**Background**

Fabrication shops that weld steel frames, seats and brackets in changing batches need a robot that takes over the long, hot seams. They buy it through welding integrators, who set it beside a work table and teach it on site. Wanted is a floor-standing six-axis arc welding robot arm, delivered with its stand, torch and wire feeder. About 400 a year will be built.

**Goals**

- Carry 6 kg on the tool flange, with the load's centre of mass up to 80 mm out from the flange and 80 mm off its axis.
- Reach at least 1,400 mm from the vertical turning axis to the tool flange, with the flange facing down 1,100 mm above the floor. The torch then works at table height.
- Turn through at least 300° about the vertical axis.
- Move the three main axes at 100°/s or more, and the three wrist axes at 250°/s or more.
- Return to a taught point within ±0.2 mm.
- Weld at 350 A and 60% duty with water cooling, using wire of 0.8 to 1.6 mm.
- Hold its pose and keep its position data when the power fails.
- Keep the three main axes within their travel if the control fails at full speed.

**Constraints**

- The controller is a separate cabinet on three-phase 200 V. It holds the motor amplifiers and the stop circuit.
- The tool flange follows ISO 9409-1-40-4-M6.
- The stand is anchored to a concrete floor and covers no more than 900 by 700 mm.
- The robot, its stand and its welding gear weigh no more than 350 kg together.
- It works among spatter, welding fume and grinding dust.

**Design reasoning**

I start with what hangs on the joints. My first masses are 13 kg for the lower arm, 16 for the elbow housing with the wire feeder, 8.5 for the forearm and 3.5 for wrist and torch, plus the 6 kg load, in which the torch counts again. They are estimates until castings are weighed. With a lower arm of 530 mm and 975 mm from elbow to wrist, the load's centre can lie 1.16 m from the elbow. The elbow then needs (16 × 0.1 + 8.5 × 0.65 + 3.5 × 0.975 + 6 × 1.16) × 9.81 = 172 N m.

**Where the elbow's motor goes**

The obvious place is at the elbow. But a 1 kW motor and its reducer weigh 11.2 kg, and out there they add 11.2 × 9.81 × 0.53 = 58 N m to the shoulder. I put them at the shoulder instead, opposite the shoulder's own drive, and bring the motion up with a 190 mm crank and a rod parallel to the arm. The forearm now keeps its slope when only the shoulder moves, so the shoulder carries 34 kg at the elbow and about 18 kg of arm, rod, leads and hoses at half length: (34 × 0.53 + 18 × 0.265) × 9.81 = 224 N m. The drive gives 360 N m rated and 1,000 peak, so no balancing spring is needed.

The price is a linkage that cannot straighten. The arms stop 37° short of a line, which puts the wrist 1,461 mm from the shoulder instead of 1,511. I accept the 50 mm. Near that end the rod also pulls hardest: 1,000 / (0.19 × sin 25°) = 12.5 kN, and 13.5 kN at the buffer 2° further on. Each rod end therefore has a full complement roller bearing on a ground 20 mm pin. In the aluminium tail the pin stands in a flanged steel bush, with a broad washer under its nut, so that the clamping does not crush the casting.

Waist, shoulder and elbow share one drive: a 3.2 N m servo motor and a 141:1 cycloidal reducer. At 3,000 rpm that is 3,000 / 141 × 6 = 128°/s. Repeatability decides the reducer. A band of 0.4 mm at 1,645 mm is 0.84 arcmin, and a planetary gearbox with 3 arcmin of play would let the flange float 1.4 mm. The reducers' own bearings carry the links. The waist's must take a tilting moment of about 224 + 172 + 80 × 9.81 × 0.185 = 540 N m at rest, where the 80 kg are the arm and the two shoulder drives. In an emergency stop the two drives at the shoulder can raise it to about 2 × 1,000 + 145 = 2,145 N m, to which the braked arm's inertia forces on the shoulder axis must still be added. With these and the turret's own weight, both moments go into the purchase specification.

**A wrist that fits between the parts**

A fork round the wrist would be stiffer, but it would be wide just where the torch must enter a frame. I hold the wrist head from one side only. Motors behind the elbow would need two more tubes through the roll reducer, whose bore I want for cables. The bend and twist motors therefore lie across the forearm, 156 and 265.5 mm behind the wrist, and drive it by toothed belts under one cover.

The worst load, torch included, sits √(164² + 80²) = 182 mm from the bend axis: 6 × 9.81 × 0.182 = 10.7 N m, against 18 rated. Roll sees the same load against 25. Twist needs 6 × 9.81 × 0.08 = 4.7 N m against 6, the tightest of the three. Strain wave reducers of 50:1, 80:1 and 50:1 keep play low; spur gears add 1.5:1 on roll. With the motors' limit of 5,000 rpm, the planned 300, 300 and 500°/s need only 3,750, 4,000 and 4,170 rpm.

The torch hangs 124 mm ahead of the flange's axis, and its bent neck brings the nozzle's mouth back to 25 mm from that axis. Twisting the torch then moves the arc little.

**Iron below, aluminium above**

At 400 a year, sand casting suits the large links: it takes cores, and its patterns are soon paid for. Lower arm, elbow housing, forearm and wrist head are hollow A356. All are used as cast but the housing, whose tail takes the rod's pull: it is heat-treated to T6 before it is milled. The arm's box has 8 mm walls, about 1° of draft and 2.5 mm of stock where it is milled. A floor under its fork keeps the box square in twist.

Base and turret are ductile iron because of the end stop. A run-away at full speed and reach strikes the waist's stop with an estimated 36 kN, still to be tested. The stop is a tempered steel block in a milled pocket of the base, whose flanks take the blow. Its partner is a steel dog pressed into the turret, with a polyurethane buffer on each side. Shoulder and elbow have two buffers each.

The stand is welded from four 120 mm square tubes between a 20 mm floor plate and a 15 mm top plate. Flat covers are laser-cut sheet, and shafts and pins are turned.

**Ten leads round a turning waist**

The leads lie in a rolling loop round the waist reducer, in a lane 24 mm wide between the milled tower and a rolled steel guide. The dog and its stop keep outside the guide. All ten then rise into the turret, where four branch off to the shoulder motors; six go on up the hollow lower arm. Those for the wrist pass through a still steel sleeve, 18 mm inside, in the middle of the roll drive. They twist freely over 850 mm, so 180° of roll is 212° a metre, and I specify torsion cable for 360°.

Welding current, water and gas never enter the waist. They plug into a plate on the turret's rear and hang in free air behind the arm. The feeder sits over the elbow, insulated from it, which keeps the torch cable short.

**Putting it together, and reaching it later**

The waist is built first, with its cable loop laid in before the turret comes down. The arm is lowered between the turret's cheeks with crank and rod already in it, and the two reducers enter from outside. The near reducer's case is tightened last, so that it finds the far one's axis. The elbow housing follows on a shrunk-in shaft with preloaded tapered bearings, then the forearm tube and the wrist, which is built on the bench. Hatches open on the small motors' sockets, and the encoders' battery changes from outside. The waist motor is the poor case: it hangs inside the base, and the robot must be lifted off its stand to change it.

**Against the brief**

- Load of 6 kg: met at rest, within rated torque on all six axes, on estimated masses. Strength, and the load in fast moves, are to be tested. I estimate 84 MPa at the housing's tail in an emergency stop. As-cast A356 yields at only 80 to 90, which is hardly a margin, and if the tail gives way the forearm drops. The housing is therefore of A356-T6, whose yield of about 165 MPa gives a margin of 165 / 84 = 1.96. Its tail is still the first thing to load, and its fatigue under the rod's daily pull must be worked out before release.
- Reach: met, 185 + 1,461 = about 1,645 mm with the flange facing down at 1,100 mm.
- Turning range: met, 330°.
- Speed: met, 120°/s on the main axes and 300°/s or more at the wrist.
- Repeatability of ±0.2 mm: to be tested; it rests on the reducers and on the one-sided wrist. The reducers' lost motion has first to be had from their makers and summed over the reach.
- Welding: met for current, cooling and wire by the bought 350 A water-cooled torch, the 400 A socket and the feeder; the 60% duty is to be tested. The torch's hoses allow less wrist travel than the bare arm has.
- Power failure: met. The large brakes hold 7.8 × 141 = 1,100 N m against 224, the wrist's at least 16 N m against 10.7 at most, and a lithium cell feeds the encoders for 2,400 mAh / 0.12 mA = 20,000 hours.
- Control failure: to be tested. The waist's buffer is renewed after such a crash. Only the waist's blow is estimated so far; those on the shoulder's and elbow's buffers and their seats need the same sum before the test.
- Cabinet supply and tool flange: met, 200 V motors and the ISO pattern.
- Floor area: met, 770 by 600 mm, with four M12 anchors.
- Mass: met by estimate, 308 kg.
- Spatter and dust: to be tested. Drives are sealed and hatches covered, but a 1.5 mm gap under the turret's skirt and the crank's slot in the lower arm stay open. The skirt needs a wiper ring and the slot a bellows; neither is in the model yet.
- 400 a year: the processes suit it.

design.py (build123d, millimetres) builds the pieces and their assembly, and ends with product, the parts list, where each made piece names the folder of its shop programs. Its other words: bodies: what moves as one, the first standing still; joins: how the copies of a body hold; joints: a tree, each at 0 in the pose drawn; loops: pins that close a linkage; couples: gears, screws, belts and cables; cables: drawn only; order: each copy with the way it comes from, and how far; show: about six seconds of the product at work; stands: false if it is held, hung or bolted down; mounted: what a wall, door or bench holds; yearly: how many are made in a year; spec: the ratings, loads, sizes and flows of such a product; drives: what moves each axis; tools: tool points with their payload; unit: two parts of one bought reducer or screw; tolerances: datums, sizes and fits that matter, by piece. Part 1 of 5:

FILE: design.py
"""Six-axis arc welding robot with a parallel link, on its pedestal, with wire feeder and torch."""
import math
from bisect import bisect
from functools import cache
from itertools import accumulate
from typing import NamedTuple

from build123d import *


# ---------------------------------------------------------------- axes
MOUNT_Z = 685                       # the robot's foot above the floor
SHOULDER_Y, SHOULDER_Z = -185, 533  # axes 2 and 3 from the middle of the foot
ARM_L = 530                         # shoulder to elbow; the link rod is as long
CRANK_L, TAIL_DROP = 190, 12        # crank and tail, and their angle under the forearm's line
ROLL_W = 105                        # elbow to axis 4
WRIST_U = 975                       # elbow to axis 5, along the forearm
FLANGE_Z = 84                       # axis 5 to the tool flange
LEAN, SLOPE = 37, 20
WAIST_RANGE, ARM_RANGE, ELBOW_RANGE = 165, (-50, 90), (-70, 44)  # the controller's limits; the lower arm's are from upright
OVERRUN = {"waist": 1, "shoulder": 3, "stretched": 2, "folded": 3}  # degrees from a limit to its buffer
STOCK = 2.5                         # machining stock on castings
DRAFT, BLEND = 1.5, 4               # of castings: degrees, and the radius of inside corners
FIT = 0.03                          # play of a spigot, off the shaft or added to the bore
GRIP, SNUG = 0.02, 0.01             # interference of a pressed bearing ring, and of a k5 seat
LEAD_IN = 0.5                       # chamfer at bores and shaft ends
EDGE_BREAK = 0.3                    # taken off the cut edges that a hand meets
PITCH = {3: 0.5, 4: 0.7, 5: 0.8, 6: 1.0, 8: 1.25, 10: 1.5, 12: 1.75, 16: 2.0}
CLEAR = {3: 3.4, 4: 4.5, 5: 5.5, 6: 6.6, 8: 9, 10: 11, 12: 13.5}
BUFFER_H, BUFFER_PLATE, BUFFER_STUD = 15, 2, 8
WAIST_BUFFER, ARM_BUFFER = (28, 20, 7), (25, BUFFER_H, BUFFER_STUD)  # polyurethane buffers: diameter, height, length of the M8 stud
DOWEL = (4, 10)
DOWEL_PLAY, DOWEL_RUN = 0.04, 2     # across and along the radial slot of a dowel that clocks a piece about its spigot or its other dowel


# Faces to sketch on. In every link x runs along the shoulder axis, u = -y forward and w = z up.
def near(x): return Plane((x, 0, 0), (0, -1, 0), (-1, 0, 0))
def far(x): return Plane((x, 0, 0), (0, 1, 0), (1, 0, 0))
def front(u, w=0): return Plane((0, -u, w), (1, 0, 0), (0, -1, 0))
def rear(u, w=0): return Plane((0, -u, w), (-1, 0, 0), (0, 1, 0))
def above(z): return Plane((0, 0, z), (1, 0, 0), (0, 0, 1))
def below(z): return Plane((0, 0, z), (1, 0, 0), (0, 0, -1))
def side(s, x, y=0, z=0): return Plane((s * x, y, z), (0, s, 0), (s, 0, 0))
def polar(r, angle): return r * math.cos(math.radians(angle)), r * math.sin(math.radians(angle))
def circle(pcd, count, start=0): return [polar(pcd / 2, start + 360 * k / count) for k in range(count)]
def grid(a, b, at=(0, 0)): return [(at[0] + i * a / 2, at[1] + j * b / 2) for i, j in ((-1, -1), (1, -1), (1, 1), (-1, 1))]
def radial(r, angle, z): return Plane((*polar(r, angle), z), (0, 0, 1), (*polar(1, angle), 0))
def slant(x, at, angle): return Plane((x, *at), (1, 0, 0), (0, *polar(1, angle)))
def spun(point, angle, about=(0, 0)): return tuple(Vector(about) + Vector(point).rotate(Axis.Z, angle))[:2]


class Holes(NamedTuple):
    """Like holes in one face, whose normal points out of the metal."""
    face: Plane
    at: list
    d: float
    depth: float
    kind: str = "through"  # through, reamed, slot, tapped (blind) or tapped through
    sink: tuple = None     # counterbore: diameter, depth; with no depth, a countersink
    pitch: float = None    # of a fine thread

    def places(self, lift=0):
        return [Location(self.face) * Pos(x, y, lift) for x, y in self.at]


def dowel_holes(face, at, size=DOWEL): return Holes(face, at, size[0], size[1] / 2, "reamed")
def dowel_slot(face, at, size): return Holes(face, at, size[0] + DOWEL_PLAY, size[1] / 2 + 1, "slot")
def buffer_tap(face): return Holes(face, [(0, 0)], 8, BUFFER_STUD + 2, "tapped")
def zero_mark(face): return Holes(face, [(0, 0)], 3, 0.5)  # two of them lie in line where their axis is at zero


def bevelled(points, size=LEAD_IN, inside=False):
    """A turned outline (diameter, z), z rising, with a chamfer on both ends and on each outer corner."""
    s = -1 if inside else 1
    path = [(points[0][0] - s * 99, points[0][1]), *points, (points[-1][0] - s * 99, points[-1][1])]
    out = []
    for (d0, z0), (d, z), (d1, z1) in zip(path, path[1:], path[2:]):
        if z0 == z and d1 == d and s * (d - d0) > 2.5 * size:
            out += [(d - 2 * s * size, z), (d, z + size)]
        elif d0 == d and z1 == z and s * (d - d1) > 2.5 * size:
            out += [(d, z - size), (d - 2 * s * size, z)]
        else:
            out.append((d, z))
    return out


def steps(z, *rows):
    """A stepped outline from z on: each row is a diameter and the z at which it ends."""
    ends = [z, *(row[1] for row in rows)]
    return [point for (d, end), start in zip(rows, ends) for point in ((d, start), (d, end))]


# ---------------------------------------------------------------- pedestal
FLOOR_X, FLOOR_Y, FLOOR_AT, FLOOR_T, PLATE_R = 770, 600, (0, -95), 20, 30
COLUMN, COLUMN_WALL, COLUMN_R, COLUMN_PITCH = 120, 5, 10, 150
FOOT, TOP_T, FOOT_BOLTS = 360, 15, 300
COLUMN_L = MOUNT_Z - FLOOR_T - TOP_T
VENT_D = 20  # vents each column
ANCHOR_HOLES = Holes(above(FLOOR_T), grid(480, 360, FLOOR_AT), 14, FLOOR_T)
LEVEL_HOLES = Holes(above(FLOOR_T), grid(710, 550, FLOOR_AT), 16, FLOOR_T, "tapped through")
TOP_HOLES = Holes(above(TOP_T), grid(FOOT_BOLTS, FOOT_BOLTS), CLEAR[12], TOP_T)

# ---------------------------------------------------------------- drive of axes 1, 2 and 3; z runs from the output face to the motor
RV_RATIO = 141
RV_BODY, RV_FLANGE, RV_OUTPUT, RV_PILOT = 136, 159, 112, 40  # size 42 cycloidal reducer
RV_BORE = RV_BODY + 0.12                                     # takes the reducer's case
RV_SEAT, RV_BACK, RV_END, PILOT_H = 36, 56, 60, 5
RV_RING, RV_BOLTS, RV_BOLT_SEAT = circle(148, 16, 11.25), circle(76, 6), 42
RV_DOWEL, RV_DOWEL_ANGLE = (10, 24), 30                      # pressed into the output between two of its screws
RV_DOWEL_AT = [spun(RV_BOLTS[0], RV_DOWEL_ANGLE)]
RV_PIN = dowel_holes(below(0), [(x, -y) for x, y in RV_DOWEL_AT], RV_DOWEL)
RV_KEEPERS = Holes(above(RV_BACK), circle(148, 2), CLEAR[5], RV_BACK - RV_SEAT, sink=(9.5, 5.5))  # hold the case until its flange is on
RING_D, MOTOR_FACE = 180, 76
MOTOR_SQ, MOTOR_PILOT, MOTOR_SHAFT, MOTOR_BOLTS = 90, 80, 19, circle(100, 4, 45)
MOTOR_FOOT, MOTOR_BODY, MOTOR_BRAKE, MOTOR_L, ENCODER_D, MOTOR_PLUG = 11, 82, 114, 136, 76, 92
GEAR_HUB, SEAL_D, SEAL_W = 32, 45, 7
SHAFT_END, GEAR_TIP, SEALING_RING = -30, 14, (6.2, 10, 1)    # a screw draws the input gear onto the motor's keyed shaft
SHAFT_END_TAP = Holes(below(SHAFT_END), [(0, 0)], 6, 12, "tapped")
FLANGE_FLOOR = RV_END + 0.2
O_RING, OUTPUT_RING, O_CORD = 124, 90, 2                     # on the reducer's back and on its output
O_GROOVE_W, O_GLAND = 3, 0.75 * O_CORD
O_GROOVE_H = O_GLAND - (FLANGE_FLOOR - RV_END)
FLANGE_OUT = bevelled(steps(RV_BACK, (RING_D, MOTOR_FACE)), 1.5)
FLANGE_IN = bevelled(steps(RV_BACK, (RV_BODY + FIT, FLANGE_FLOOR), (SEAL_D, FLANGE_FLOOR + SEAL_W), (36, MOTOR_FACE - 4), (MOTOR_PILOT + FIT, MOTOR_FACE)), inside=True)
FLANGE_RING = Holes(above(MOTOR_FACE), RV_RING, CLEAR[6], MOTOR_FACE - RV_BACK, sink=(11, 7))
FLANGE_TAPS = Holes(above(MOTOR_FACE), MOTOR_BOLTS, 6, 10.5, "tapped")  # blind, as grease lies behind them
FLANGE_NIPPLE, FLANGE_VENT = (Holes(above(MOTOR_FACE), [(0, s * 54)], 6, MOTOR_FACE - FLANGE_FLOOR, "tapped through") for s in (1, -1))  # grease in and out
SPIGOT = RV_PILOT - FIT

# ---------------------------------------------------------------- base
FOOT_T, DRUM_D, DRUM_H, RIM_D = 22, 351, 187, 326
WAIST_Z = 220                                   # output face of the waist reducer
TOWER_Z, TROUGH_Z, TOWER_D, TOWER_EDGE = 200, 117, 206, 2
PAD_X, PAD_W, PAD_LOW, PAD_TOP, REAR_PAD_W, REAR_PAD_TOP = 176, 112, 24, 116, 204, 130
DATUM_Y, DATUM_W, PAD_STOCK = 182, 170, 3.5
HATCH_Z, HATCH = 69, (76, 58)
BOX_W, BOX_H, BOX_L, BOX_Z, BOX_WALL = 212, 102, 92, 77, 6
# The trough has two lanes. The leads roll in the inner one, between the milled tower and the guide; dog and stop keep to the outer one
GUIDE_D, GUIDE_T, GUIDE_TOP, GUIDE_ENDS = 262, 4, 211, (128, 412)  # it is open over the cable slot
GUIDE_ANGLES, GUIDE_SCREW_R = (142, 213, 243, 297, 327, 398), 172.7
PIER_Z, PIER_SPAN, RIB_W = 183, 76, 16          # the pier and four ribs back the guide
# The stop stands in a pocket of the pier, whose flanks take the 36 kN of a run-away at full speed and load; its two screws only keep it there. For that blow, base and turret are of ductile iron
STOP_Z, STOP_W, STOP_DEPTH, STOP_IN, STOP_BACK, STOP_CORNER, POST_TOP = 173, 54, 45, GUIDE_D / 2 + 1, 161, 9, 212
DOG_R, DOG_Z, DOG_D, DOG_L, DOG_FLATS, DOG_SHANK = 147, 214, 28, 29, 15, (25, 40)  # carries a buffer on each side
DOG_BUFFER_Z = WAIST_BUFFER[0] / 2 - DOG_L
STOP_ANGLE = 180 - WAIST_RANGE - OVERRUN["waist"]
STOP_FLANK = [spun((-DOG_FLATS / 2 - WAIST_BUFFER[1], -r), STOP_ANGLE) for r in (STOP_IN - 10, RIM_D / 2)]  # a buffer lies flat on it
SHEET = 2
CABLE_SLOT, CABLE_SLOT_R, CABLE_SLOT_Y, TROUGH_FLOOR = (76, 32), 15, 133, 12
FOOT_HOLES = Holes(above(FOOT_T), TOP_HOLES.at, CLEAR[12], FOOT_T, sink=(20, 11))
WAIST_TAPS = Holes(above(TOWER_Z), RV_RING, 6, TOWER_Z - WAIST_Z + RV_SEAT, "tapped through")
WAIST_KEEPERS = WAIST_TAPS._replace(at=RV_KEEPERS.at, d=5)
GREASE_Z, GREASE_ANGLES, DRUM_WALL = 80, (10, 30), 13.5  # grease to the waist's reducer, and its drain
DRUM_PORTS = [Holes(radial(DRUM_D / 2 - 1, a, GREASE_Z), [(0, 0)], 6, DRUM_WALL, "tapped through") for a in GREASE_ANGLES]
WAIST_MARKS = [zero_mark(radial(r, 45, z)) for r, z in ((172.6, 178), (172.5, 197))]  # on the drum and on the skirt
HATCH_TAPS = Holes(side(-1, PAD_X, 0, HATCH_Z), grid(94, 74), 5, 8, "tapped")
BOX_TAPS = Holes(rear(-PAD_X, BOX_Z), grid(150, 50), 6, 12, "tapped")
STOP_HOLES = Holes(front(DRUM_D / 2, STOP_Z), [(-16, 0), (16, 0)], CLEAR[10], 18, sink=(18, 4))
GUIDE_HOLES = [Holes(radial(GUIDE_SCREW_R, a, STOP_Z), [(0, 0)], CLEAR[6], GUIDE_SCREW_R - GUIDE_D / 2, sink=(13.5, None)) for a in GUIDE_ANGLES]
STOP_TAPS = Holes(front(STOP_BACK, STOP_Z), STOP_HOLES.at, 10, 17, "tapped")
GUIDE_TAPS = [Holes(radial(GUIDE_D / 2, a, STOP_Z), [(0, 0)], 6, GUIDE_T, "tapped through") for a in GUIDE_ANGLES]
BOX_FLOOR, BOX_WINDOW = 8, (110, 58)
BOX_HOLES = Holes(above(BOX_FLOOR), BOX_TAPS.at, CLEAR[6], BOX_FLOOR)
BOX_LID_TAPS = Holes(above(BOX_L), grid(BOX_W - 22, BOX_H - 22), 5, 11, "tapped")
EARTH_TAP, EARTH_WAY = Holes(BOX_TAPS.face, [(-80, 0)], 5, 11, "tapped"), 22  # the base's earth screw, reached through the box
LUG_SHEET, LUG_REACH, LUG_H = 0.8, 8, 13
# MS 3102 shells 40, 28 and 16S, so that no plug fits another's socket: barrel, flange, screws apart, screw
POWER_SHELL, SIGNAL_SHELL, FEEDER_SHELL, SHELL_T = (63.5, 69.9, 55.6, 4), (44.5, 50.8, 39.7, 3), (25.4, 32.5, 24.6, 3), 3
LID_T, SOCKET_AT = 3, [(-52, 0), (58, 12)]      # power, signal
BOARD, BOARD_T, BOARD_BOLTS, BOARD_AT, STANDOFF_L, STANDOFF_HOLE = (70, 40), 1.6, (62, 32), (7, 0), 8, 4.2
BOARD_PLUG_X = 20
BATTERY_AT, BATTERY_THREAD, BATTERY_NUT, CELL_Z, CELL_L = (58, -28), 20, (25, 4), -42, 50.3  # a size AA cell under a screw cap


def socket_taps(shell, at, thickness): return Holes(above(thickness), grid(shell[2], shell[2], at), shell[3], thickness, "tapped through")
def socket_hole(shell, at, thickness): return Holes(above(thickness), [at], shell[0] + 0.5, thickness)


LID_TAPS = [socket_taps(shell, at, LID_T) for shell, at in zip((POWER_SHELL, SIGNAL_SHELL), SOCKET_AT)]
LID_HOLES = [*(socket_hole(shell, at, LID_T) for shell, at in zip((POWER_SHELL, SIGNAL_SHELL), SOCKET_AT)), Holes(above(LID_T), [BATTERY_AT], BATTERY_THREAD + 0.4, LID_T)]
LID_EARTH = Holes(above(LID_T), [(-92, 8)], 5, LID_T, "reamed")
LID_POSTS = Holes(above(LID_T), grid(*BOARD_BOLTS[::-1], BOARD_AT), STANDOFF_HOLE, LID_T, "reamed")

# ---------------------------------------------------------------- turret
SKIRT_D, SKIRT_Z, DECK_Z, CROWN_Z, SKIRT_R, SKIRT_WALL = 345, 188.5, 255, 263, 18, 7.5
OUTPUT_X = 54                                   # output faces of the shoulder reducers
CHEEK_IN, CHEEK_OUT, RING_X = 74, 107, OUTPUT_X + RV_BACK - 0.5
# A cheek seen from above: z, front y, x of the front edge, the bulge's crest (x, y), y where the bulge ends, rear y
CHEEK = [(250, -151, 82, (156, -48), 62, 122), (436, -237, 106, (108, -222), -204, -20), (490, -262, 106, (108, -247), -230, -61), (556, -262, 106, (108, -247), -230, -111)]
CHEEK_POCKET = [(260, -137, 77.5, (137, -53), 26, 94), (434, -218, 91, (94, -205), -190, -38)]
POCKET_X = 93
DUCT_Z, DUCT_WALL = 340, 6                      # from here up, a wall shuts the motor's leads in the cheek, out of the crank's track
WEB_Y, WEB_T, WEB_SILL, WEB_TOP, WINDOW_X = -118, 12, 283, 434, (-3, 61)
WEB_STEP = 316                                  # 9 clear of the crank's tip and the rod's eye as they swing over it
DOOR_X, DOOR_Z, DOOR, DOOR_WINDOW = 155, 303, (126, 70), (84, 38)
DOOR_ROOM, DOOR_FLANGE = (102, 46), 14          # the hatch's boss is cored out behind its flange, to the thickness of the cheek's wall
OUTLET_Y, OUTLET_Z, OUTLET_D, OUTLET_HOLE, GROMMET_D = -56, 418, 60, 30, 20
DECK_HOLE, DECK_HOLE_D = (44, 72), 48
# The waist's reducer is filled from below; air and old grease leave it at its top, through the spigot and a plug in the deck's crown
DECK_VENT = Holes(above(CROWN_Z), [(0, 0)], 6, 10, "tapped")
VENT_WAY = Holes(below(WAIST_Z - PILOT_H), DECK_VENT.at, 5, CROWN_Z - DECK_VENT.depth - WAIST_Z + PILOT_H)
DOG_BOSS, DOG_BOSS_Y, DOG_SPOT = (96, 56), 140, 34
DOG_GRIP = 0.04                                 # the dog hangs by its press fit alone
DOG_SEAT = Holes(below(DOG_Z), [(0, -DOG_R)], DOG_SHANK[0], DECK_Z + 1 - DOG_Z, "reamed")  # it goes through, so that the dog can be driven out
DOG_OUT = bevelled(steps(-DOG_L, (DOG_D, 0), (DOG_SHANK[0] + DOG_GRIP, DOG_SHANK[1])), 1)
DOG_TAP = Holes(far(DOG_FLATS / 2), [(0, DOG_BUFFER_Z)], 8, DOG_FLATS, "tapped through")
LIFT_Y, LIFT_TOP, LIFT_BOSS = -84, 560, 32       # for two eyebolts, over the centre of mass of the folded robot
LIFT_TAPS = Holes(above(LIFT_TOP), [(s * (CHEEK_IN + CHEEK_OUT) / 2, LIFT_Y) for s in (-1, 1)], 12, 24, "tapped")
# The welding supplies stay outside the waist: they are plugged into a plate on the deck's rear
SUPPLY_Y, SUPPLY_Z, SUPPLY_T, SUPPLY_SIZE, SUPPLY_DROP, SUPPLY_RIB = 134, 318, 4, (136, 88), 14, (12, 284)
SUPPLY_BOLTS, FEEDER_SOCKET_AT = [(-50, -46), (50, -46)], (-46, 0)
SUPPLY_TAPS = Holes(rear(-SUPPLY_Y, SUPPLY_Z), SUPPLY_BOLTS, 6, SUPPLY_RIB[0], "tapped through")
HOSE_HOLES = Holes(above(SUPPLY_T), [(14, 14), (14, -14), (-14, 0)], 12.3, SUPPLY_T)  # water in, water out, gas
CURRENT_HOLE = Holes(above(SUPPLY_T), [(46, 0)], 16.3, SUPPLY_T)
FEEDER_SOCKET_TAPS = socket_taps(FEEDER_SHELL, FEEDER_SOCKET_AT, SUPPLY_T)
CLIP_D, CLIP_T, CLIP_REACH, CLIP_LEAN = 30, 2, 34, 37    # holds the welding cable and the water hoses behind the near cheek
TURRET_TAPS, TURRET_SLOT = Holes(below(WAIST_Z), RV_BOLTS, 10, 26, "tapped"), dowel_slot(below(WAIST_Z), RV_DOWEL_AT, RV_DOWEL)
CLIP_TAP = Holes(near(-CHEEK_OUT), [(64, 468)], 6, 12, "tapped")
CHEEK_TAPS = [Holes(side(s, OUTPUT_X + RV_SEAT, SHOULDER_Y, SHOULDER_Z), RV_RING, 6, OUTPUT_X + RV_SEAT - CHEEK_IN, "tapped through") for s in (-1, 1)]
CHEEK_KEEPERS = [h._replace(at=RV_KEEPERS.at, d=5) for h in CHEEK_TAPS]
DOOR_TAPS = [Holes(side(s, DOOR_X, 0, DOOR_Z), grid(108, 52), 5, 8, "tapped") for s in (-1, 1)]
OUTLET_TAPS = [Holes(side(s, RING_X, OUTLET_Y, OUTLET_Z), [(-22, 0), (22, 0)], 5, 8, "tapped") for s in (-1, 1)]
OUTLET_HOLES = [Holes(side(s, RING_X, OUTLET_Y, OUTLET_Z), [(0, 0)], OUTLET_HOLE, RING_X - POCKET_X) for s in (-1, 1)]
WEB_TAPS = Holes(front(-WEB_Y), [(-39, 286), (-39, 274), (15, 272)], 5, WEB_T, "tapped through")

# ---------------------------------------------------------------- lower arm, crank and rod; z runs along the arm
HUB_X, ARM_ROOT_X, ARM_TOP_X, ARM_FRONT, ARM_REAR, ARM_TOP_R, ARM_EDGE, ARM_WALL = 72, 68, 55, 87, 47, 51, 9, 8
SLOT_NEAR, SLOT_FAR, SLOT_WIDE, HUB_WALL_X, HUB_BORE = -41, 8, 36, 30, 140
CRANK_BEARING = (100, 125, 13)                  # 6820 C3; its inner ring is pressed to the crank's shoulder, its outer ring floats in the arm
ARM_SEAT = CRANK_BEARING[1] + FIT
# The arm is centred on its reducer by a turned pilot, whose hole is bored in one set-up with the bearing's seat
PILOT_HOLE, PILOT_GRIP, PILOT_L = 32, 0.04, 20
PILOT_OUT = bevelled(steps(-PILOT_L, (PILOT_HOLE + PILOT_GRIP, 0), (SPIGOT, PILOT_H)))
FORK_IN, FORK_OUT, FORK_FRONT, FORK_REAR, CAP_D, CAP_T = 34, 58, 58, 70, 90, 5
# A floor under the fork keeps the box square as the arm is twisted. It is blended into the walls, and the leads pass through its round-lipped window
FORK_FLOOR, FORK_WINDOW, FORK_WINDOW_U, FORK_RAMP_U, FORK_RAMP_R = 10, 44, 3, (52, 36), 16
UNDER_FLOOR, UNDER_U, UNDER_R, UNDER_Z = (98.5, 91), 6.5, 6, ARM_L - FORK_REAR - FORK_FLOOR
ELBOW_BEARING, TONGUE_X, SPACER_L, ELBOW_SEAL = (25, 47, 15), 32, 7, (32, 47, 4)  # 32005
CAP_BOLTS = circle(70, 4, 45)
ARM_TAPS, ARM_SLOT = Holes(far(OUTPUT_X), RV_BOLTS, 10, OUTPUT_X - HUB_WALL_X, "tapped through"), dowel_slot(far(OUTPUT_X), RV_DOWEL_AT, RV_DOWEL)
FORK_TAPS = [Holes(side(s, FORK_OUT, 0, ARM_L), CAP_BOLTS, 5, 11, "tapped") for s in (-1, 1)]
SHAFT_L = 2 * (TONGUE_X + SPACER_L + ELBOW_BEARING[2])
ELBOW_SHIM = (37, 46.9, 0.5)                    # its thickness is chosen to preload the bearings
CAP_SPIGOT = FORK_OUT - SHAFT_L / 2 - ELBOW_SHIM[2]
CAP_OUT = bevelled(steps(-CAP_SPIGOT, (ELBOW_BEARING[1] - FIT, 0), (CAP_D, CAP_T)))
CAP_IN = steps(-CAP_SPIGOT, (40, -1))
CAP_HOLES = Holes(above(CAP_T), CAP_BOLTS, CLEAR[5], CAP_T)
SHAFT_D = ELBOW_BEARING[0] + GRIP
TONGUE_BORE, TONGUE_GRIP = 27, 0.04              # the shaft is shrunk into the housing
SHAFT_OUT = bevelled(steps(-SHAFT_L / 2, (SHAFT_D, -TONGUE_X), (TONGUE_BORE + TONGUE_GRIP, TONGUE_X), (SHAFT_D, SHAFT_L / 2)))
SPACER_OUT, SPACER_IN = bevelled(steps(0, (ELBOW_SEAL[0], SPACER_L))), bevelled(steps(0, (ELBOW_BEARING[0] + 0.1, SPACER_L)), inside=True)
EYE_D, LUG_T, ROD_X, EYE_T, ROD_GAP = 56, 28, -20, 32, 3
ROD_BEARING = (20, 42, 30)                      # SL04 5004, 49 kN static; the rod carries up to 14 kN
ROD_RACE = (26.5, 30.5, 4)                      # the inner ring's track, its flanges and their width
ROD_DEPTH, ROD_WEB, ROD_RIB, ROD_RIB_T, ROD_SHOULDER, ROD_LIP = 38, 12, 12, 18, 36, EYE_T - ROD_BEARING[2]
TAIL = polar(CRANK_L, -TAIL_DROP)               # the tail's pin from the elbow: y, z
CRANK_FACE, CRANK_T, CRANK_R = ROD_X - ROD_GAP, 16, 57
TAIL_FACE = ROD_X + ROD_BEARING[2] + ROD_GAP
TAIL_T = 36                                     # over the bush's flange; the rod hangs on one side, and bends the tail across its thickness
TAIL_BACK, TAIL_GRIP = TAIL_FACE + TAIL_T, ROD_BEARING[2] + ROD_GAP + TAIL_T - 1
# The tail's pin stands in a flanged steel bush. Its nut draws flange and washer onto the aluminium with 50 kN, which keeps the joint shut at the rod's 14 kN
BUSH_D, BUSH_GRIP, BUSH_RIM, BUSH_RIM_T, TAIL_WASHER = 30, 0.04, 52, 5, (17, 45, 6)
TAIL_SEAT = TAIL_FACE + BUSH_RIM_T
TAIL_BUSH_OUT, TAIL_BUSH_IN = bevelled(steps(0, (BUSH_RIM, BUSH_RIM_T), (BUSH_D + BUSH_GRIP, TAIL_T - 0.5))), bevelled(steps(0, (ROD_BEARING[0] + SNUG, TAIL_T - 0.5)), 0.3, True)
# The crank's own z runs from the reducer's output face toward the rod.
CRANK_TOP, CRANK_HUB, CRANK_SEAT = CRANK_FACE + OUTPUT_X, CRANK_BEARING[2] + LEAD_IN, CRANK_BEARING[0] + SNUG
CRANK_TAPS, CRANK_SLOT = Holes(below(0), RV_BOLTS, 10, CRANK_TOP, "tapped through"), dowel_slot(below(0), RV_DOWEL_AT, RV_DOWEL)
CRANK_PIN = Holes(below(CRANK_TOP - LUG_T), [(CRANK_L, 0)], ROD_BEARING[0], LUG_T, "reamed")
PIN_D, PIN_GRIP, PIN_NUT, PIN_THREAD, PIN_HEAD, PIN_COLLAR = ROD_BEARING[0] - 0.005, ROD_BEARING[2] + ROD_GAP + LUG_T - 1, 16, 20, 4, 27
PIN_OUT = bevelled(steps(-PIN_HEAD, (PIN_COLLAR, 0), (PIN_D, PIN_GRIP), (PIN_NUT, PIN_GRIP + PIN_THREAD)), 1)
PIN_RELIEF, PIN_FLATS, PIN_WASHER = (13, 3), 24, (17, 30, 3)
TAIL_HEAD, TAIL_HEAD_GAP, TAIL_THREAD = 48, 1, 24  # the tail pin's head covers the rod's bearing
TAIL_PIN_OUT = bevelled(steps(-PIN_HEAD, (TAIL_HEAD, -TAIL_HEAD_GAP), (PIN_COLLAR, 0), (PIN_D, TAIL_GRIP), (PIN_NUT, TAIL_GRIP + TAIL_THREAD)))
TAIL_HEAD_HOLES = Holes(below(-PIN_HEAD), circle(37, 2), 5, PIN_HEAD - TAIL_HEAD_GAP)  # for a pin spanner
RING_OUT, RING_IN = bevelled(steps(0, (PIN_COLLAR, ROD_GAP)), 0.3), bevelled(steps(0, (ROD_BEARING[0] + 0.1, ROD_GAP)), 0.3, True)

# ---------------------------------------------------------------- buffers of axes 2 and 3
# A lug on the far cheek carries two. The notch in the arm's hub meets the one on its finger, the arm's back the one on its top.
AXIS_2, NOTCH_ANGLE, NOTCH_R, LUG_CLEAR = (SHOULDER_Y, SHOULDER_Z), -136, 58, 94
FORWARD, BACKWARD = NOTCH_ANGLE + ARM_RANGE[1] + OVERRUN["shoulder"], ARM_RANGE[0] - OVERRUN["shoulder"]
FINGER_X, FINGER_R, LUG_R, BACK_SEAT = (SLOT_FAR, SLOT_WIDE - 3), 65, 126, ARM_REAR + BUFFER_H
FINGER = [spun(p, FORWARD, AXIS_2) for p in ((FINGER_R, BUFFER_H), (LUG_R, BUFFER_H), (LUG_R, 58), (84, 46), (FINGER_R, 37))]
LUG_TOP = [spun((BACK_SEAT, z), BACKWARD, AXIS_2) for z in (LUG_R + 6, 40)]
STOP_LUG = [*FINGER[:2], (LUG_TOP[0][0], FINGER[2][1]), *LUG_TOP]
# A clip on the lug's back holds the leads of axes 4 to 6 aside from the crank's track; they turn in round the lug's bevelled edge.
LUG_BEVEL, LEAD_CLIP_D, LEAD_CLIP_REACH = 12, 24, 22
LEAD_CLIP_TAP = Holes(rear(-LUG_TOP[0][0]), [(-72, 500)], 6, 12, "tapped")
SHOULDER_SEATS = [buffer_tap(slant(sum(FINGER_X) / 2, spun((FINGER_R + 13, BUFFER_H), FORWARD, AXIS_2), FORWARD - 90)), buffer_tap(slant(FINGER_X[1] + 14, spun((BACK_SEAT, LUG_R - 14), BACKWARD, AXIS_2), BACKWARD + 180))]
# The arm's back carries two. The tail's eye meets the one in a pocket, short of the linkage's dead point; the crank's edge meets the one on a wedge.
STRETCHED = spun(TAIL, LEAN - SLOPE + ELBOW_RANGE[0] - OVERRUN["stretched"], (-EYE_D / 2 - BUFFER_H, ARM_L))
FOLDED = LEAN - SLOPE - TAIL_DROP + ELBOW_RANGE[1] + OVERRUN["folded"] + math.degrees(math.acos((CRANK_R - EYE_D / 2) / CRANK_L))
EYE_POCKET, EYE_POCKET_X, POCKET_FLOOR, WEDGE_X, WEDGE_REACH = (76, 60), 13, 14, (SLOT_NEAR, -17), 147
WEDGE = [*(spun((CRANK_R + BUFFER_H, d - WEDGE_REACH), FOLDED) for d in (19, -15)), (ARM_REAR - 3, 208)]
ELBOW_SEATS = [buffer_tap(slant((TAIL_SEAT + TAIL_BACK) / 2, STRETCHED, 0))._replace(depth=POCKET_FLOOR, kind="tapped through"), buffer_tap(slant(sum(WEDGE_X) / 2, spun((CRANK_R + BUFFER_H, -WEDGE_REACH), FOLDED), FOLDED + 180))]
# The zero of axis 2 is the upright arm, that of axis 3 the forearm square to it.
SHOULDER_MARKS = [zero_mark(slant(CHEEK_IN + 6, spun((90.8, 0), 30, AXIS_2), 30)), zero_mark(slant(HUB_X - 8, polar(89.3, 30), 30))]
EAR_MARK = zero_mark(slant(FORK_IN + 10, (-54.2, ARM_L), 180))

# ---------------------------------------------------------------- elbow housing and axis 4
NOSE_U, BACK_U, PLATE_T, HOUSING_WALL = 325, -130, 10, 7
# rows: u, bottom w, top w, half width, fullness
HOUSING = [(BACK_U - STOCK, -4, 166, 59, 4), (-100, -2, 168, 60, 4), (-55, 24, 168, 60, 3.6), (0, 44, 168, 61, 3.2), (110, 44, 167, 61, 3), (200, 47, 163, 58, 2.4), (262, 49, 161, 56, 2), (NOSE_U + STOCK, 50, 160, 55, 2)]
TONGUE_R, TONGUE_SLOT, SHAFT_BOSS = 58, 32, 44
MARK_PAD, MARK_PAD_U = (12, 30), 62             # on the tongue's front
TONGUE_MARK = zero_mark(slant(TONGUE_X - 8, (-MARK_PAD_U, 0), 180))
TONGUE_TAP = Holes(slant(-22, polar(TONGUE_R - 0.6, 206), 206), [(0, 0)], 4, 4, "tapped")  # beside the slot, for a cable clip
# The tail and the brace beside it: y, z. Their lower edge clears the lower arm at the stretched stop; the tail goes on inside as a rib
TAIL_X, TAIL_ROOT, TAIL_TOP, RIB_TOP, BRACE_X = (TAIL_FACE + 1, TAIL_BACK + 3), (92, -1.5), 16, 31, -50
TAIL_OUTLINE = [TAIL_ROOT, (165, -48), (201, -18), (152, TAIL_TOP), (-BACK_U + 2, TAIL_TOP), (-BACK_U + 2, RIB_TOP), (TAIL_ROOT[0], RIB_TOP)]
BRACE = [(70, 12.5), (122, -20.6), (141, -13), (141, 8), (122, RIB_TOP), (70, RIB_TOP)]
SEAM_U = 258                                    # a bead where the body ends and the nose begins
BACK_SIZE, BACK_W, BACK_R, BACK_OPENING, OPENING_W, BACK_LOW, BACK_BOLTS = (116, 138), 95, 36, (84, 118), 91, 25, (100, 76)
PORT, PORT_D, PORT_BORE, PORT_X = (-88, 124), 58, 42, 67
TAG_AT, TAG, TAG_X = (84, 68), (96, 30), 61
# A hatch in the far side opens on the roll motor's sockets
ACCESS_AT, ACCESS_X, ACCESS_PAD, ACCESS_WINDOW, ACCESS_BOLTS = (-2, 104), 63, (112, 76), (84, 54), grid(98, 60)
ACCESS_TAPS = Holes(far(ACCESS_X), [(y + ACCESS_AT[0], w + ACCESS_AT[1]) for y, w in ACCESS_BOLTS], 4, 8, "tapped")
SADDLE_W, SADDLE_PAD, SADDLE_U = 170, (64, 170), 15
HANGER_U, HANGER_W = 279, 166
FOOT_SIZE, FOOT_H, FOOT_NOSE, FOOT_SLIT, FOOT_SCREWS = (20, 70), 22, 20, (1.5, 10), [(0, 20), (0, 42)]  # the hanger rod's clamp
HANGER_PAD, HANGER_PAD_U = (FOOT_SIZE[0] + 4, FOOT_SIZE[1] + 4), HANGER_U + FOOT_NOSE - FOOT_SIZE[1] / 2
ROLL_RATIO, ROLL_OUTPUT_U, ROLL_SEAT_U, BULKHEAD_U = 50, 299, 288, 270  # size 20 hollow strain wave unit
ROLL_BODY, ROLL_FLANGE, ROLL_OUTPUT, ROLL_RING, ROLL_BOLTS = 70, 90, 62, circle(80, 8, 22.5), circle(46, 6)
ROLL_BORE = ROLL_BODY + 0.12                    # the reducer's case floats in it, and is centred from the nose bearing's seat as it is bolted
NOSE_BEARING, NOSE_BEARING_U, NOSE_SEAL = (75, 95, 10), 304, (80, 95, 8)  # 6815
NOSE_FLOAT, NOSE_JOURNAL = 1, NOSE_BEARING[0] - 0.02  # the reducer alone locates the hub: it slides into the inner ring, its shoulder stays clear of it, and retaining compound sets once it is bolted
NOSE_SEAT = NOSE_BEARING[1] - GRIP
DRIVE_TUBE, DRIVE_BORE, DRIVE_ENDS, TUBE_FLAT = 25 + SNUG, 21.2, (-166, 246), 11.9
SLEEVE_D, SLEEVE_WALL, SLEEVE_END, SLEEVE_GRIP = 19, 0.5, 307, 13  # it stands still, and only the grommet at its rear grips the leads
TAIL_BEARING, DRIVE_SEAL = (25, 37, 7), (25, 32, 4)  # 6805
MODULE, GEAR_TEETH, PINION_TEETH, GEAR_W, GEAR_L, GEAR_U, BACKLASH = 1, 54, 36, 8, 16, -142, 0.06
ROLL_MOTOR_W = ROLL_W - MODULE * (GEAR_TEETH + PINION_TEETH) / 2
DRIVE_FLATS = (GEAR_U - (GEAR_W + GEAR_L) / 2, DRIVE_ENDS[1] - 7)
SERVO_SQ, SERVO_PILOT, SERVO_SHAFT, SERVO_FLAT, SERVO_BOLTS = 52, 40, 8, 3.5, circle(58, 4, 45)
ROLL_MOTOR_L, ROLL_MOTOR_SHAFT, WRIST_MOTOR_L, WRIST_MOTOR_SHAFT = 94, 29, 76, 23
ROLL_TAPS = Holes(front(ROLL_SEAT_U, ROLL_W), ROLL_RING, 5, 10, "tapped")
ROLL_FLANGE_U = ROLL_SEAT_U + 8
ROLL_OUTPUT_TAPS = Holes(above(ROLL_OUTPUT_U), ROLL_BOLTS, 5, 10, "tapped")
ROLL_INPUT_TAP = Holes(radial(18, 0, DRIVE_FLATS[1]), [(0, 0)], 4, 7, "tapped through")
SERVO_TAPS = Holes(below(0), SERVO_BOLTS, 4, 9, "tapped")
BACK_TAPS = Holes(rear(BACK_U, BACK_W), grid(*BACK_BOLTS), 5, 11, "tapped")
SADDLE_TAPS = Holes(above(SADDLE_W), grid(40, 140, (0, -SADDLE_U)), 6, 11, "tapped")
HANGER_TAPS = Holes(above(HANGER_W), [(x, y - HANGER_U) for x, y in FOOT_SCREWS], 6, 11, "tapped")
SIDE_TAPS = [Holes(near(x), [at], 5, 9, "tapped through") for x, at in ((-61, (33, 114)), (-56.5, (162, 132)))]  # plugged; they take cable clips
ROLL_MARKS = [zero_mark(Plane(front(0, ROLL_W).location * radial(55, 60, NOSE_U - 7).location)), zero_mark(radial(54, 60, NOSE_U + 6))]  # on the nose and on the hub
TAG_TAPS = Holes(near(-TAG_X), [(TAG_AT[0] + u, TAG_AT[1]) for u in (-38, 38)], 4, 8, "tapped")
# Two bosses under the nose: the drain of the housing, and the grease way to the roll reducer.
GREASE_TAPS = [Holes(below(w - STOCK), [(0, u)], d, depth, "tapped through", (2 * d + 4, STOCK)) for u, w, d, depth in ((238, 43, 10, 19), (HANGER_U, 45, 8, 28))]
# The motor plate's own z runs rearward from the housing, with axis 4 at its origin.
PLATE_CENTRE = (0, BACK_W - ROLL_W)
PLATE_MOTOR = (0, ROLL_MOTOR_W - ROLL_W)
PLATE_WAYS, PLATE_WAY_D, PLATE_SHOULDER = [(-35, 28), (35, 28)], 16, 33
PLATE_HOLES = Holes(above(PLATE_T), grid(*BACK_BOLTS, PLATE_CENTRE), CLEAR[5], PLATE_T, sink=(10, 5))
PLATE_MOTOR_HOLES = Holes(above(PLATE_T), [(x, y + PLATE_MOTOR[1]) for x, y in SERVO_BOLTS], CLEAR[4], PLATE_T, sink=(8, 4))
HOOD_BOLTS = grid(96, 40)
PLATE_TAPS = Holes(above(PLATE_T), [(x, y + PLATE_CENTRE[1]) for x, y in HOOD_BOLTS], 4, PLATE_T, "tapped through")
HOOD_L, HOOD_WALL, HOOD_EDGE, HOOD_SEAT = 62, 4, 30, 18
HOOD_HOLES = Holes(above(HOOD_L), HOOD_BOLTS, CLEAR[4], HOOD_L, sink=(8, HOOD_L - HOOD_SEAT))
# The gear case stands on a gasket on the motor plate. It keeps the spur gears in grease, is sealed on the drive tube, and holds the sleeve
CASE_OUTLINE, CASE_H, CASE_ROOM, CASE_GAP = [(-33, -72), (33, -72), (33, 7), (18, 39.5), (-18, 39.5), (-33, 7)], 32, 20, 1.5
GASKET_T = 0.5
SLEEVE_ENDS = (BACK_U - PLATE_T - GASKET_T - CASE_H, SLEEVE_END)
CASE_BOLTS, CASE_DOWELS = [(-27, -54), (27, -54), (13, 33), (-13, 33)], [(-28, -33), (28, -33)]
CASE_HOLES = Holes(above(CASE_H), CASE_BOLTS, CLEAR[4], CASE_H)
CASE_NIPPLE, CASE_VENT = (Holes(above(CASE_H), [(0, y)], 6, CASE_H - CASE_ROOM, "tapped through") for y in (-56, 23))  # grease in and out
TUBE_ROOM = (DRIVE_SEAL[0] + 3, DRIVE_SEAL[2] + 2.5)  # behind the seal, for the drive tube's end: diameter, depth
SLEEVE_SEAT = Holes(below(CASE_ROOM + TUBE_ROOM[1]), [(0, 0)], SLEEVE_D + 0.1, CASE_H - CASE_ROOM - TUBE_ROOM[1], "reamed")
CASE_PINS = dowel_holes(below(0), [(x, -y) for x, y in CASE_DOWELS])._replace(d=DOWEL[0] + 0.05)  # the case slips onto its dowels
CASE_TAPS, PLATE_PINS = Holes(above(PLATE_T), CASE_BOLTS, 4, PLATE_T, "tapped through"), dowel_holes(above(PLATE_T), CASE_DOWELS)


def gear_outline(teeth, hub): return bevelled(steps(0, (MODULE * (teeth + 2), GEAR_W), (hub, GEAR_L)), 0.3)
def gear_tap(hub, bore): return Holes(radial(hub / 2, 0, (GEAR_W + GEAR_L) / 2), [(0, 0)], 4, (hub - bore) / 2 + 1, "tapped through")


GEARS = {"gear": (GEAR_TEETH, 38, DRIVE_TUBE), "pinion": (PINION_TEETH, 22, SERVO_SHAFT)}  # teeth, hub, bore

# Roll hub and forearm tube: z is u.
TUBE_U, BAND_U, TUBE_END, BAND_D, BAND_T, SOCKET_BORE = 336, 530, 579, 86, 0.8, 56
BAND_W, BAND_GAP = TUBE_END - BAND_U - 1, 0.6
TUBE_BOLTS, HUB_SPIGOT, HUB_FLOOR_U, HUB_HOLE = circle(94, 6, 30), 78, 309, 26
# The bush turns round the sleeve's end, and its bell mouth keeps the leads off the sleeve's edge
MOUTH_OUT = bevelled(steps(ROLL_OUTPUT_U + 0.5, (HUB_HOLE + 0.08, HUB_FLOOR_U), (30, HUB_FLOOR_U + 5)))
MOUTH_IN = [(SLEEVE_D + 2, ROLL_OUTPUT_U + 0.5), *steps(ROLL_OUTPUT_U + 1.5, (SLEEVE_D + 0.2, SLEEVE_END + 1), (17.6, HUB_FLOOR_U + 1)), (18.6, HUB_FLOOR_U + 3), (21, HUB_FLOOR_U + 4.5), (24, HUB_FLOOR_U + 5)]
HUB_OUT = bevelled(steps(ROLL_OUTPUT_U - 2, (68, NOSE_BEARING_U - NOSE_FLOAT), (NOSE_JOURNAL, NOSE_BEARING_U + NOSE_BEARING[2] + NOSE_FLOAT), (NOSE_SEAL[0], NOSE_U + 1), (108, TUBE_U), (HUB_SPIGOT - FIT, TUBE_U + 4)))
HUB_IN = bevelled(steps(ROLL_OUTPUT_U - 2, (ROLL_OUTPUT + FIT, ROLL_OUTPUT_U), (HUB_HOLE, HUB_FLOOR_U), (62, TUBE_U + 4)), inside=True)
HUB_HOLES = Holes(above(HUB_FLOOR_U), ROLL_BOLTS, CLEAR[5], HUB_FLOOR_U - ROLL_OUTPUT_U)
HUB_RIM_HOLES = Holes(below(NOSE_U + 1), TUBE_BOLTS, CLEAR[5], TUBE_U - NOSE_U - 1, sink=(10, 5.5))
TUBE_OUT = [(106, TUBE_U), (108, TUBE_U + 1), (108, TUBE_U + 18), (88, BAND_U - 1), (86, BAND_U), (BAND_D - 2 * BAND_T, BAND_U), (BAND_D - 2 * BAND_T, TUBE_END - 0.5), (BAND_D - 2 * BAND_T - 1, TUBE_END)]
TUBE_IN = [(HUB_SPIGOT + 1, TUBE_U), (HUB_SPIGOT, TUBE_U + 0.5), (HUB_SPIGOT, 480), (SOCKET_BORE, 510), (SOCKET_BORE, TUBE_END - 1), (SOCKET_BORE + 2, TUBE_END)]
TUBE_TAPS = Holes(below(TUBE_U), TUBE_BOLTS, 5, 12, "tapped")
BAND_ANGLES, BAND_SCREW_U = (12, 168, 192, 348), (538, 571)
BAND_TAPS = [Holes(radial(BAND_D / 2 - BAND_T, a, 0), [(u, 0) for u in BAND_SCREW_U], 3, 7, "tapped") for a in BAND_ANGLES]
# Under the band the tube is slit along and half across; three screws draw it shut on the forearm's spigot
SLIT_W, SLIT_U, SLIT_LOW, CLAMP_R, CLAMP_SEAT, CLAMP_NOTCH, JOINT_DOWEL = 3, 532, 6, 33, 11, 10, [(0, -35)]
CLAMP_HOLES = Holes(far(CLAMP_R), [(CLAMP_R, u) for u in (543, 557, 571)], CLEAR[6], CLAMP_R - 1, sink=(11, CLAMP_R - CLAMP_SEAT))
CLAMP_TAPS = Holes(far(-SLIT_W / 2), CLAMP_HOLES.at, 6, 15, "tapped")
TUBE_PIN = dowel_holes(above(TUBE_END), JOINT_DOWEL)

# ---------------------------------------------------------------- forearm and wrist
SPIGOT_U, FOREARM_U, FOREARM_WALL, SPIGOT_BORE, FOREARM_SPIGOT = 524, TUBE_END, 5, 40, SOCKET_BORE - 0.02
# rows: u, near x, far x, half height, fullness
FOREARM = [(FOREARM_U, -43, 43, 43, 2), (612, -43, 43, 43, 2), (665, -43, 50, 39, 4), (800, -43, 51, 39, 4.5), (868, -43, 50, 38, 4.5), (898, -43, 46, 37, 4)]
SEAM_X, WEB_X, EAR_X, EAR_HOLE = -45, -36, -31, 24

# Between the nose and the ear the tongue is thickened, and a gusset backs it; both keep out of the neck's swing
NOSE_WALL, TONGUE_PAD_X, TONGUE_PAD_W, GUSSET_W, GUSSET_ROOT_X, GUSSET_END = 11, -31.5, 46, 22, 14, 934
SPINE_ENDS, SPINE_W, SPINE_H = (875, 947), 12, 13  # a rib on the tongue's other face, between the belts' runs, reaches onto the ear's floor
COVER_U, COVER_REAR_R, COVER_FRONT_R, COVER_H, COVER_WALL, COVER_EDGE, COVER_SEAT = 668, 33, 40, 23, 3.5, 13, 6
COVER_BOLTS = [(640.5, 0), (764, -29.5), (764, 29.5), (885, -32), (885, 32), (WRIST_U + 34.5, 0)]
BELT_PITCH, BELT_W, PULLEY_TEETH, BEND_BELT, TWIST_BELT = 3, 6, 36, 420, 639
BEND_MOTOR_U, TWIST_MOTOR_U = (WRIST_U - (belt - BELT_PITCH * PULLEY_TEETH) / 2 for belt in (BEND_BELT, TWIST_BELT))
PULLEY_D, PULLEY_W, PULLEY_RIM, GROOVE_D, GROOVE_H = round(BELT_PITCH * PULLEY_TEETH / math.pi - 0.76, 1), 8, 38, 2, 1.2
BEND_PLANE, TWIST_PLANE = -46, -55              # inner faces of the pulleys
PULLEY_GROOVES = PULLEY_D / 2 - GROOVE_H + GROOVE_D / 2
PULLEY_OUT = [(PULLEY_RIM, 0), (PULLEY_RIM, 1), (PULLEY_D, 1), (PULLEY_D, PULLEY_W)]


def slip_bore(d, length): return bevelled(steps(0, (d + 0.02, length)), 0.3, True)
def pulley_tap(hole): return Holes(radial(PULLEY_D / 2, 0, (PULLEY_W + 1) / 2), [(0, 0)], 3, (PULLEY_D - hole) / 2, "tapped through")


MOTOR_SEAT_X, NEAR_WALL_X, MOTOR_PLATE, MOTOR_PLATE_T, MOTOR_WINDOW = -40, -31, (84, 52), 3, (58, 55)
MOTOR_PLATE_BOLTS, SLOT_L, SEAT_POCKET = grid(71, 18), 3, (90, 54)  # the screws stand between the belts' runs
BEND_RATIO, BEND_X, BEND_BODY, BEND_L, BEND_OUTPUT, BEND_SHAFT = 80, -15, 62, 26, 48, 22  # size 17 flat strain wave unit
BEND_RING, BEND_BOLTS = circle(55, 8, 22.5), circle(38, 4, 45)
SHAFT_BEARING = (8, 16, 5)                      # 688
SHAFT_SEAT, SEAT_DEPTH, BEND_FLAT = SHAFT_BEARING[1] + 0.02, 12, BEND_SHAFT / 2 - 0.5  # the outer rings slide in, and are set in retaining compound
BEND_CASE_TAPS = Holes(above(BEND_L), BEND_RING, 3, 7, "tapped")
BEND_OUTPUT_TAPS = Holes(below(0), BEND_BOLTS, 5, 8, "tapped")
COVER_TAPS = Holes(near(SEAM_X), COVER_BOLTS, 4, 8, "tapped")
SEAT_TAPS = Holes(near(MOTOR_SEAT_X), [(u + a, b) for u in (BEND_MOTOR_U, TWIST_MOTOR_U) for a, b in MOTOR_PLATE_BOLTS], 4, NEAR_WALL_X - MOTOR_SEAT_X + 1, "tapped through")
EAR_HOLES = Holes(near(SEAM_X), [(WRIST_U + a, b) for a, b in BEND_RING], CLEAR[3], BEND_X - BEND_L - SEAM_X)
FOREARM_PIN = dowel_holes(rear(FOREARM_U), JOINT_DOWEL)
# A hatch in the far side, between the motors, opens on their sockets
SERVICE_U, SERVICE_X, SERVICE_PAD, SERVICE_WINDOW = (BEND_MOTOR_U + TWIST_MOTOR_U) / 2, 51, (82, 46), (56, 34)
SERVICE_BOLTS = grid(70, 32)
SERVICE_TAPS = Holes(far(SERVICE_X), [(u - SERVICE_U, w) for u, w in SERVICE_BOLTS], 4, 7, "tapped through")
SOCKET_PITCH, SOCKET_BACK = 12, 10              # the two sockets of each small motor
POST_D, POST_TAP = 16, Holes(above(66), [(-34, -684)], 6, 10, "tapped")  # a post for a hose clip
NOSE_TAP = Holes(front(FOREARM[-1][0]), [(-17, -22)], 10, NOSE_WALL + 1, "tapped through")  # plugged; the drain of the forearm
FOREARM_MARK = zero_mark(slant((SEAM_X + WEB_X) / 2, (-WRIST_U - COVER_FRONT_R, 0), 180))
COVER_HOLES, COVER_NOTCH = Holes(above(COVER_SEAT), COVER_BOLTS, CLEAR[4], COVER_SEAT), 10
COVER_NOTCHES = [(at, tuple(Vector(at) + Vector(polar(16, way)))[:2]) for at, way in zip(COVER_BOLTS, (180, -90, 90, -90, 90, 0))]  # from each screw out through the wall
BARREL_X, BARREL_D, HEAD_CAP_L, HEAD_BORE, HEAD_WALL_X, HEAD_WAY = 30, (72, 68), 12, 50, -9, 16
TWIST_SEAL = (SHAFT_BEARING[0], HEAD_WAY, 4)    # in the head's wall, clear of the mitre gear's teeth: it keeps their grease from the belts
NECK_Z, NECK = -58, [(69, -58 - STOCK), (69, -49), (58, -40), (42, -30), (42, -20)]
TWIST_RATIO, TWIST_Z, TWIST_RING_D, TWIST_BODY, TWIST_OUTPUT, TWIST_NOSE = 50, -71, 70, 50, 30, 24  # size 14 strain wave unit
TWIST_RING, TWIST_BOLTS = circle(60, 6), circle(16, 4, 45)
MITRE_TEETH, MITRE_FACE, MITRE_HUB, MITRE_BACK = 20, 4.5, 16, 20  # module 1
MITRE_TAP = Holes(radial(MITRE_HUB / 2, 0, MITRE_BACK - 4), [(0, 0)], 4, 5, "tapped through")
TWIST_CASE_HOLES = Holes(below(TWIST_Z + 3), TWIST_RING, CLEAR[3], 10, sink=(6, 3.5))
TWIST_OUTPUT_TAPS = Holes(below(TWIST_Z), TWIST_BOLTS, 4, 8, "tapped")
HEAD_HOLES = Holes(far(HEAD_WALL_X), BEND_BOLTS, CLEAR[5], HEAD_WALL_X - BEND_X)
HEAD_CAP_TAPS = Holes(far(BARREL_X), circle(59, 4, 45), 3, 7, "tapped")
NECK_TAPS = Holes(below(NECK_Z), TWIST_RING, 3, 7, "tapped")
HEAD_PLUG = Holes(above(BARREL_D[0] / 2), [(-4, 0)], 5, 13, "tapped through")  # grease for the mitre gears
HEAD_SIGHT = Holes(front(BARREL_D[0] / 2), [(-20, 0)], 4, 4)  # in line with the forearm's mark at the zero of axis 5
NECK_SIGHT = Holes(slant(0, (-24.2, -34), 141), [(0, 0)], 4, 4)  # in the neck's shoulder
NECK_NIPPLE = Holes(radial(NECK[1][0] / 2, -30, NECK[1][1]), [(0, 0)], 6, 10, "tapped through")  # grease for the twist reducer
TWIST_MARKS = [zero_mark(radial(NECK[1][0] / 2, 90, NECK_Z + 4)), zero_mark(radial(25, -90, 5))]  # on the neck and on the tool flange
TWIST_DOWEL = [(10, 0)]
HEAD_CAP_OUT = [(HEAD_BORE - FIT - 1, -5), (HEAD_BORE - FIT, -4.5), (HEAD_BORE - FIT, 0), (68, 0), (68, HEAD_CAP_L - 3), (62, HEAD_CAP_L)]
HEAD_CAP_IN = [(17, -5), (SHAFT_SEAT, -4.5), (SHAFT_SEAT, 1), (13, 1), (13, 3)]
HEAD_CAP_HOLES = Holes(above(HEAD_CAP_L), HEAD_CAP_TAPS.at, CLEAR[3], HEAD_CAP_L, sink=(6, 6))
TWIST_SHAFT_D = SHAFT_BEARING[0] + 0.004  # k5
TWIST_SHAFT_OUT = bevelled(steps(TWIST_PLANE - PULLEY_W, (TWIST_SHAFT_D, MITRE_BACK), (10.5, BARREL_X - 4), (TWIST_SHAFT_D, BARREL_X + 1)), 0.3)
TWIST_SHAFT_FLATS = [(TWIST_PLANE - PULLEY_W / 2, 6), (MITRE_BACK - 4, 6)]  # middle, length
# Tool flange, ISO 9409-1-40-4-M6; z runs out of the wrist from the reducer's output face.
TOOL_D, TOOL_T, TOOL_RECESS, TOOL_BOLTS, TOOL_PIN = 50, TWIST_Z + FLANGE_Z, 25, circle(40, 4, 45), (0, 20)
TOOL_OUT = bevelled(steps(-2, (TOOL_D, TOOL_T)))
TOOL_FLOOR, TOOL_CENTRE = 5, 6
TOOL_IN = [(TWIST_OUTPUT + FIT + 0.6, -2), *steps(-1.7, (TWIST_OUTPUT + FIT, 0), (TOOL_CENTRE, TOOL_FLOOR), (TOOL_RECESS, TOOL_T - 0.5)), (TOOL_RECESS + 1, TOOL_T)]
TOOL_HOLES = Holes(above(TOOL_FLOOR), TWIST_BOLTS, CLEAR[4], TOOL_FLOOR)
TOOL_TAPS = Holes(above(TOOL_T), TOOL_BOLTS, 6, TOOL_T + 2, "tapped through")
TOOL_PIN_HOLE = Holes(above(TOOL_T), [TOOL_PIN], 6, TOOL_T + 2, "reamed")
TOOL_DOWEL = Holes(above(TOOL_FLOOR), TWIST_DOWEL, DOWEL[0], TOOL_FLOOR, "reamed")

# ---------------------------------------------------------------- welding gear
TORCH_U, BRACKET_T, BRACKET_ARM, BRACKET_SPIGOT, TORCH_STEM = 124, 18, 30, 3, 20
SENSOR_SQ, SENSOR_TOP, HOLDER_T, HOLDER_H = 48, -16, 12, 84
HOLDER_U = TORCH_U - SENSOR_SQ / 2 - HOLDER_T
BRACKET_HOLES = Holes(below(-BRACKET_T), TOOL_BOLTS, CLEAR[6], BRACKET_T, sink=(11, 7))
BRACKET_DOWEL = (TOOL_PIN_HOLE.d, 16)           # pressed into the tool flange
BRACKET_SLOT = dowel_slot(above(0), [(0, -TOOL_PIN[1])], BRACKET_DOWEL)
BRACKET_TAPS = Holes(front(HOLDER_U, -BRACKET_T / 2), [(0, 0)], 8, 16, "tapped")
SENSOR_BOLTS, SENSOR_DOWEL_Z, HOLDER_DOWELS = [(0, -32), (0, -50)], -41, [(-10, 0), (10, 0)]
HOLDER_HOLES = [Holes(front(HOLDER_U + HOLDER_T, -BRACKET_T / 2), BRACKET_TAPS.at, CLEAR[8], HOLDER_T), Holes(rear(HOLDER_U), SENSOR_BOLTS, CLEAR[5], HOLDER_T)]
# Two dowels are pressed into the sensor and two into the bracket; the holder takes one of each pair in a hole, the other in a slot
SENSOR_PINS, BRACKET_PINS = (dowel_holes(face, HOLDER_DOWELS) for face in (rear(-SENSOR_SQ / 2, SENSOR_DOWEL_Z), BRACKET_TAPS.face))
HOLDER_FACES = [front(HOLDER_U + HOLDER_T, SENSOR_DOWEL_Z), rear(HOLDER_U, -BRACKET_T / 2)]
HOLDER_PINS = [dowel_holes(face, HOLDER_DOWELS[:1])._replace(d=DOWEL[0] + 0.02) for face in HOLDER_FACES]
HOLDER_SLOTS = [dowel_slot(face, HOLDER_DOWELS[1:], DOWEL) for face in HOLDER_FACES]
NECK_START, NECK_STRAIGHT, NECK_RADIUS, NECK_ANGLE, NECK_TAIL, NOZZLE_L = -150, 8, 110, 44, 4, 94
SENSOR_L, BOOT_Z, BOOT_THREAD, WATER_NIPPLES = 74, 14, 16, (-24, -42)
BOOT, BOOT_TIE = [(27, 0, 0), (27, 0, 44), (28, 3, 82), (24, 10, 132)], 34  # rows: diameter, lean, z
TORCH_CABLE, TIE_BITE = 22, 1
# The sensor's slit sleeve is drawn shut on the torch's stem; two of its set screws bear on a flat and clock the neck.
STEM_SLEEVE, STEM_END, STEM_FLAT, STEM_FLAT_AT, STEM_LUG = 27, -134, 9, -130, (16, 14, 18)
STEM_TAPS = [Holes(radial(STEM_SLEEVE / 2, a, z), [(0, 0)], 4, 4, "tapped through") for a in (STEM_FLAT_AT, STEM_FLAT_AT + 90) for z in (-108, -129)]
STEM_CLAMP = Holes(near(-STEM_LUG[0] / 2), [(-16.5, -113)], CLEAR[5], STEM_LUG[0] / 2)
STEM_CLAMP_TAP = Holes(near(0.75), STEM_CLAMP.at, 5, STEM_LUG[0] / 2 - 0.75, "tapped through")
SADDLE_T, SADDLE_X, SADDLE_ENDS, SADDLE_H = 3, (-62, 36), (-80, 120), 38
FEEDER_PLATE_T, INSULATOR_T = 4, 4
FEEDER_PLATE = [(-218, 150), (-172, 92), (-138, 120), (-122, 176), (10, 178), (70, 190), (128, 214), (62, 250), (-50, 250), (-108, 218)]  # u, w
SADDLE_BOLTS, FEEDER_BOLTS, PLUG_BOLTS = [(-50, 196), (30, 196)], [(-30, 232), (40, 232)], [(-186, 124), (-174, 108)]
SADDLE_SIDE_HOLES = Holes(near(SADDLE_X[0]), SADDLE_BOLTS, CLEAR[6], SADDLE_T)
INSULATOR, INSULATOR_AT, BUSH_HOLE, BUSH_FLANGE, BUSH_WASHER = (100, 30), (5, 232), 9.2, 3, (6.4, 18, 1.6)
FEEDER_TAPS = Holes(near(SADDLE_X[0] + INSULATOR_T), FEEDER_BOLTS, 6, 14, "tapped")
PLUG_PLACE = Location((Vector(PLUG_BOLTS[0]) + Vector(PLUG_BOLTS[1])) / 2, math.degrees(math.atan2(PLUG_BOLTS[1][1] - PLUG_BOLTS[0][1], PLUG_BOLTS[1][0] - PLUG_BOLTS[0][0])))
PLUG_TAPS = Holes(below(0), [(-10, 0), (10, 0)], 4, 10, "tapped")
SENSOR_TAPS = Holes(rear(-SENSOR_SQ / 2), SENSOR_BOLTS, 5, 10, "tapped")
FEEDER_AT, FEEDER_TILT = (-46, -6, 316), 20     # x, u, w of the feed rolls' nip
TERMINAL_AT = (-76, -31)
HANGER_D, HANGER_RISE, HANGER_RADIUS, HANGER_BEND, HANGER_REACH, HOOK_RADIUS, HOOK_BEND, HOOK_L = 8, 294, 30, 93, 560, 16, 60, 4
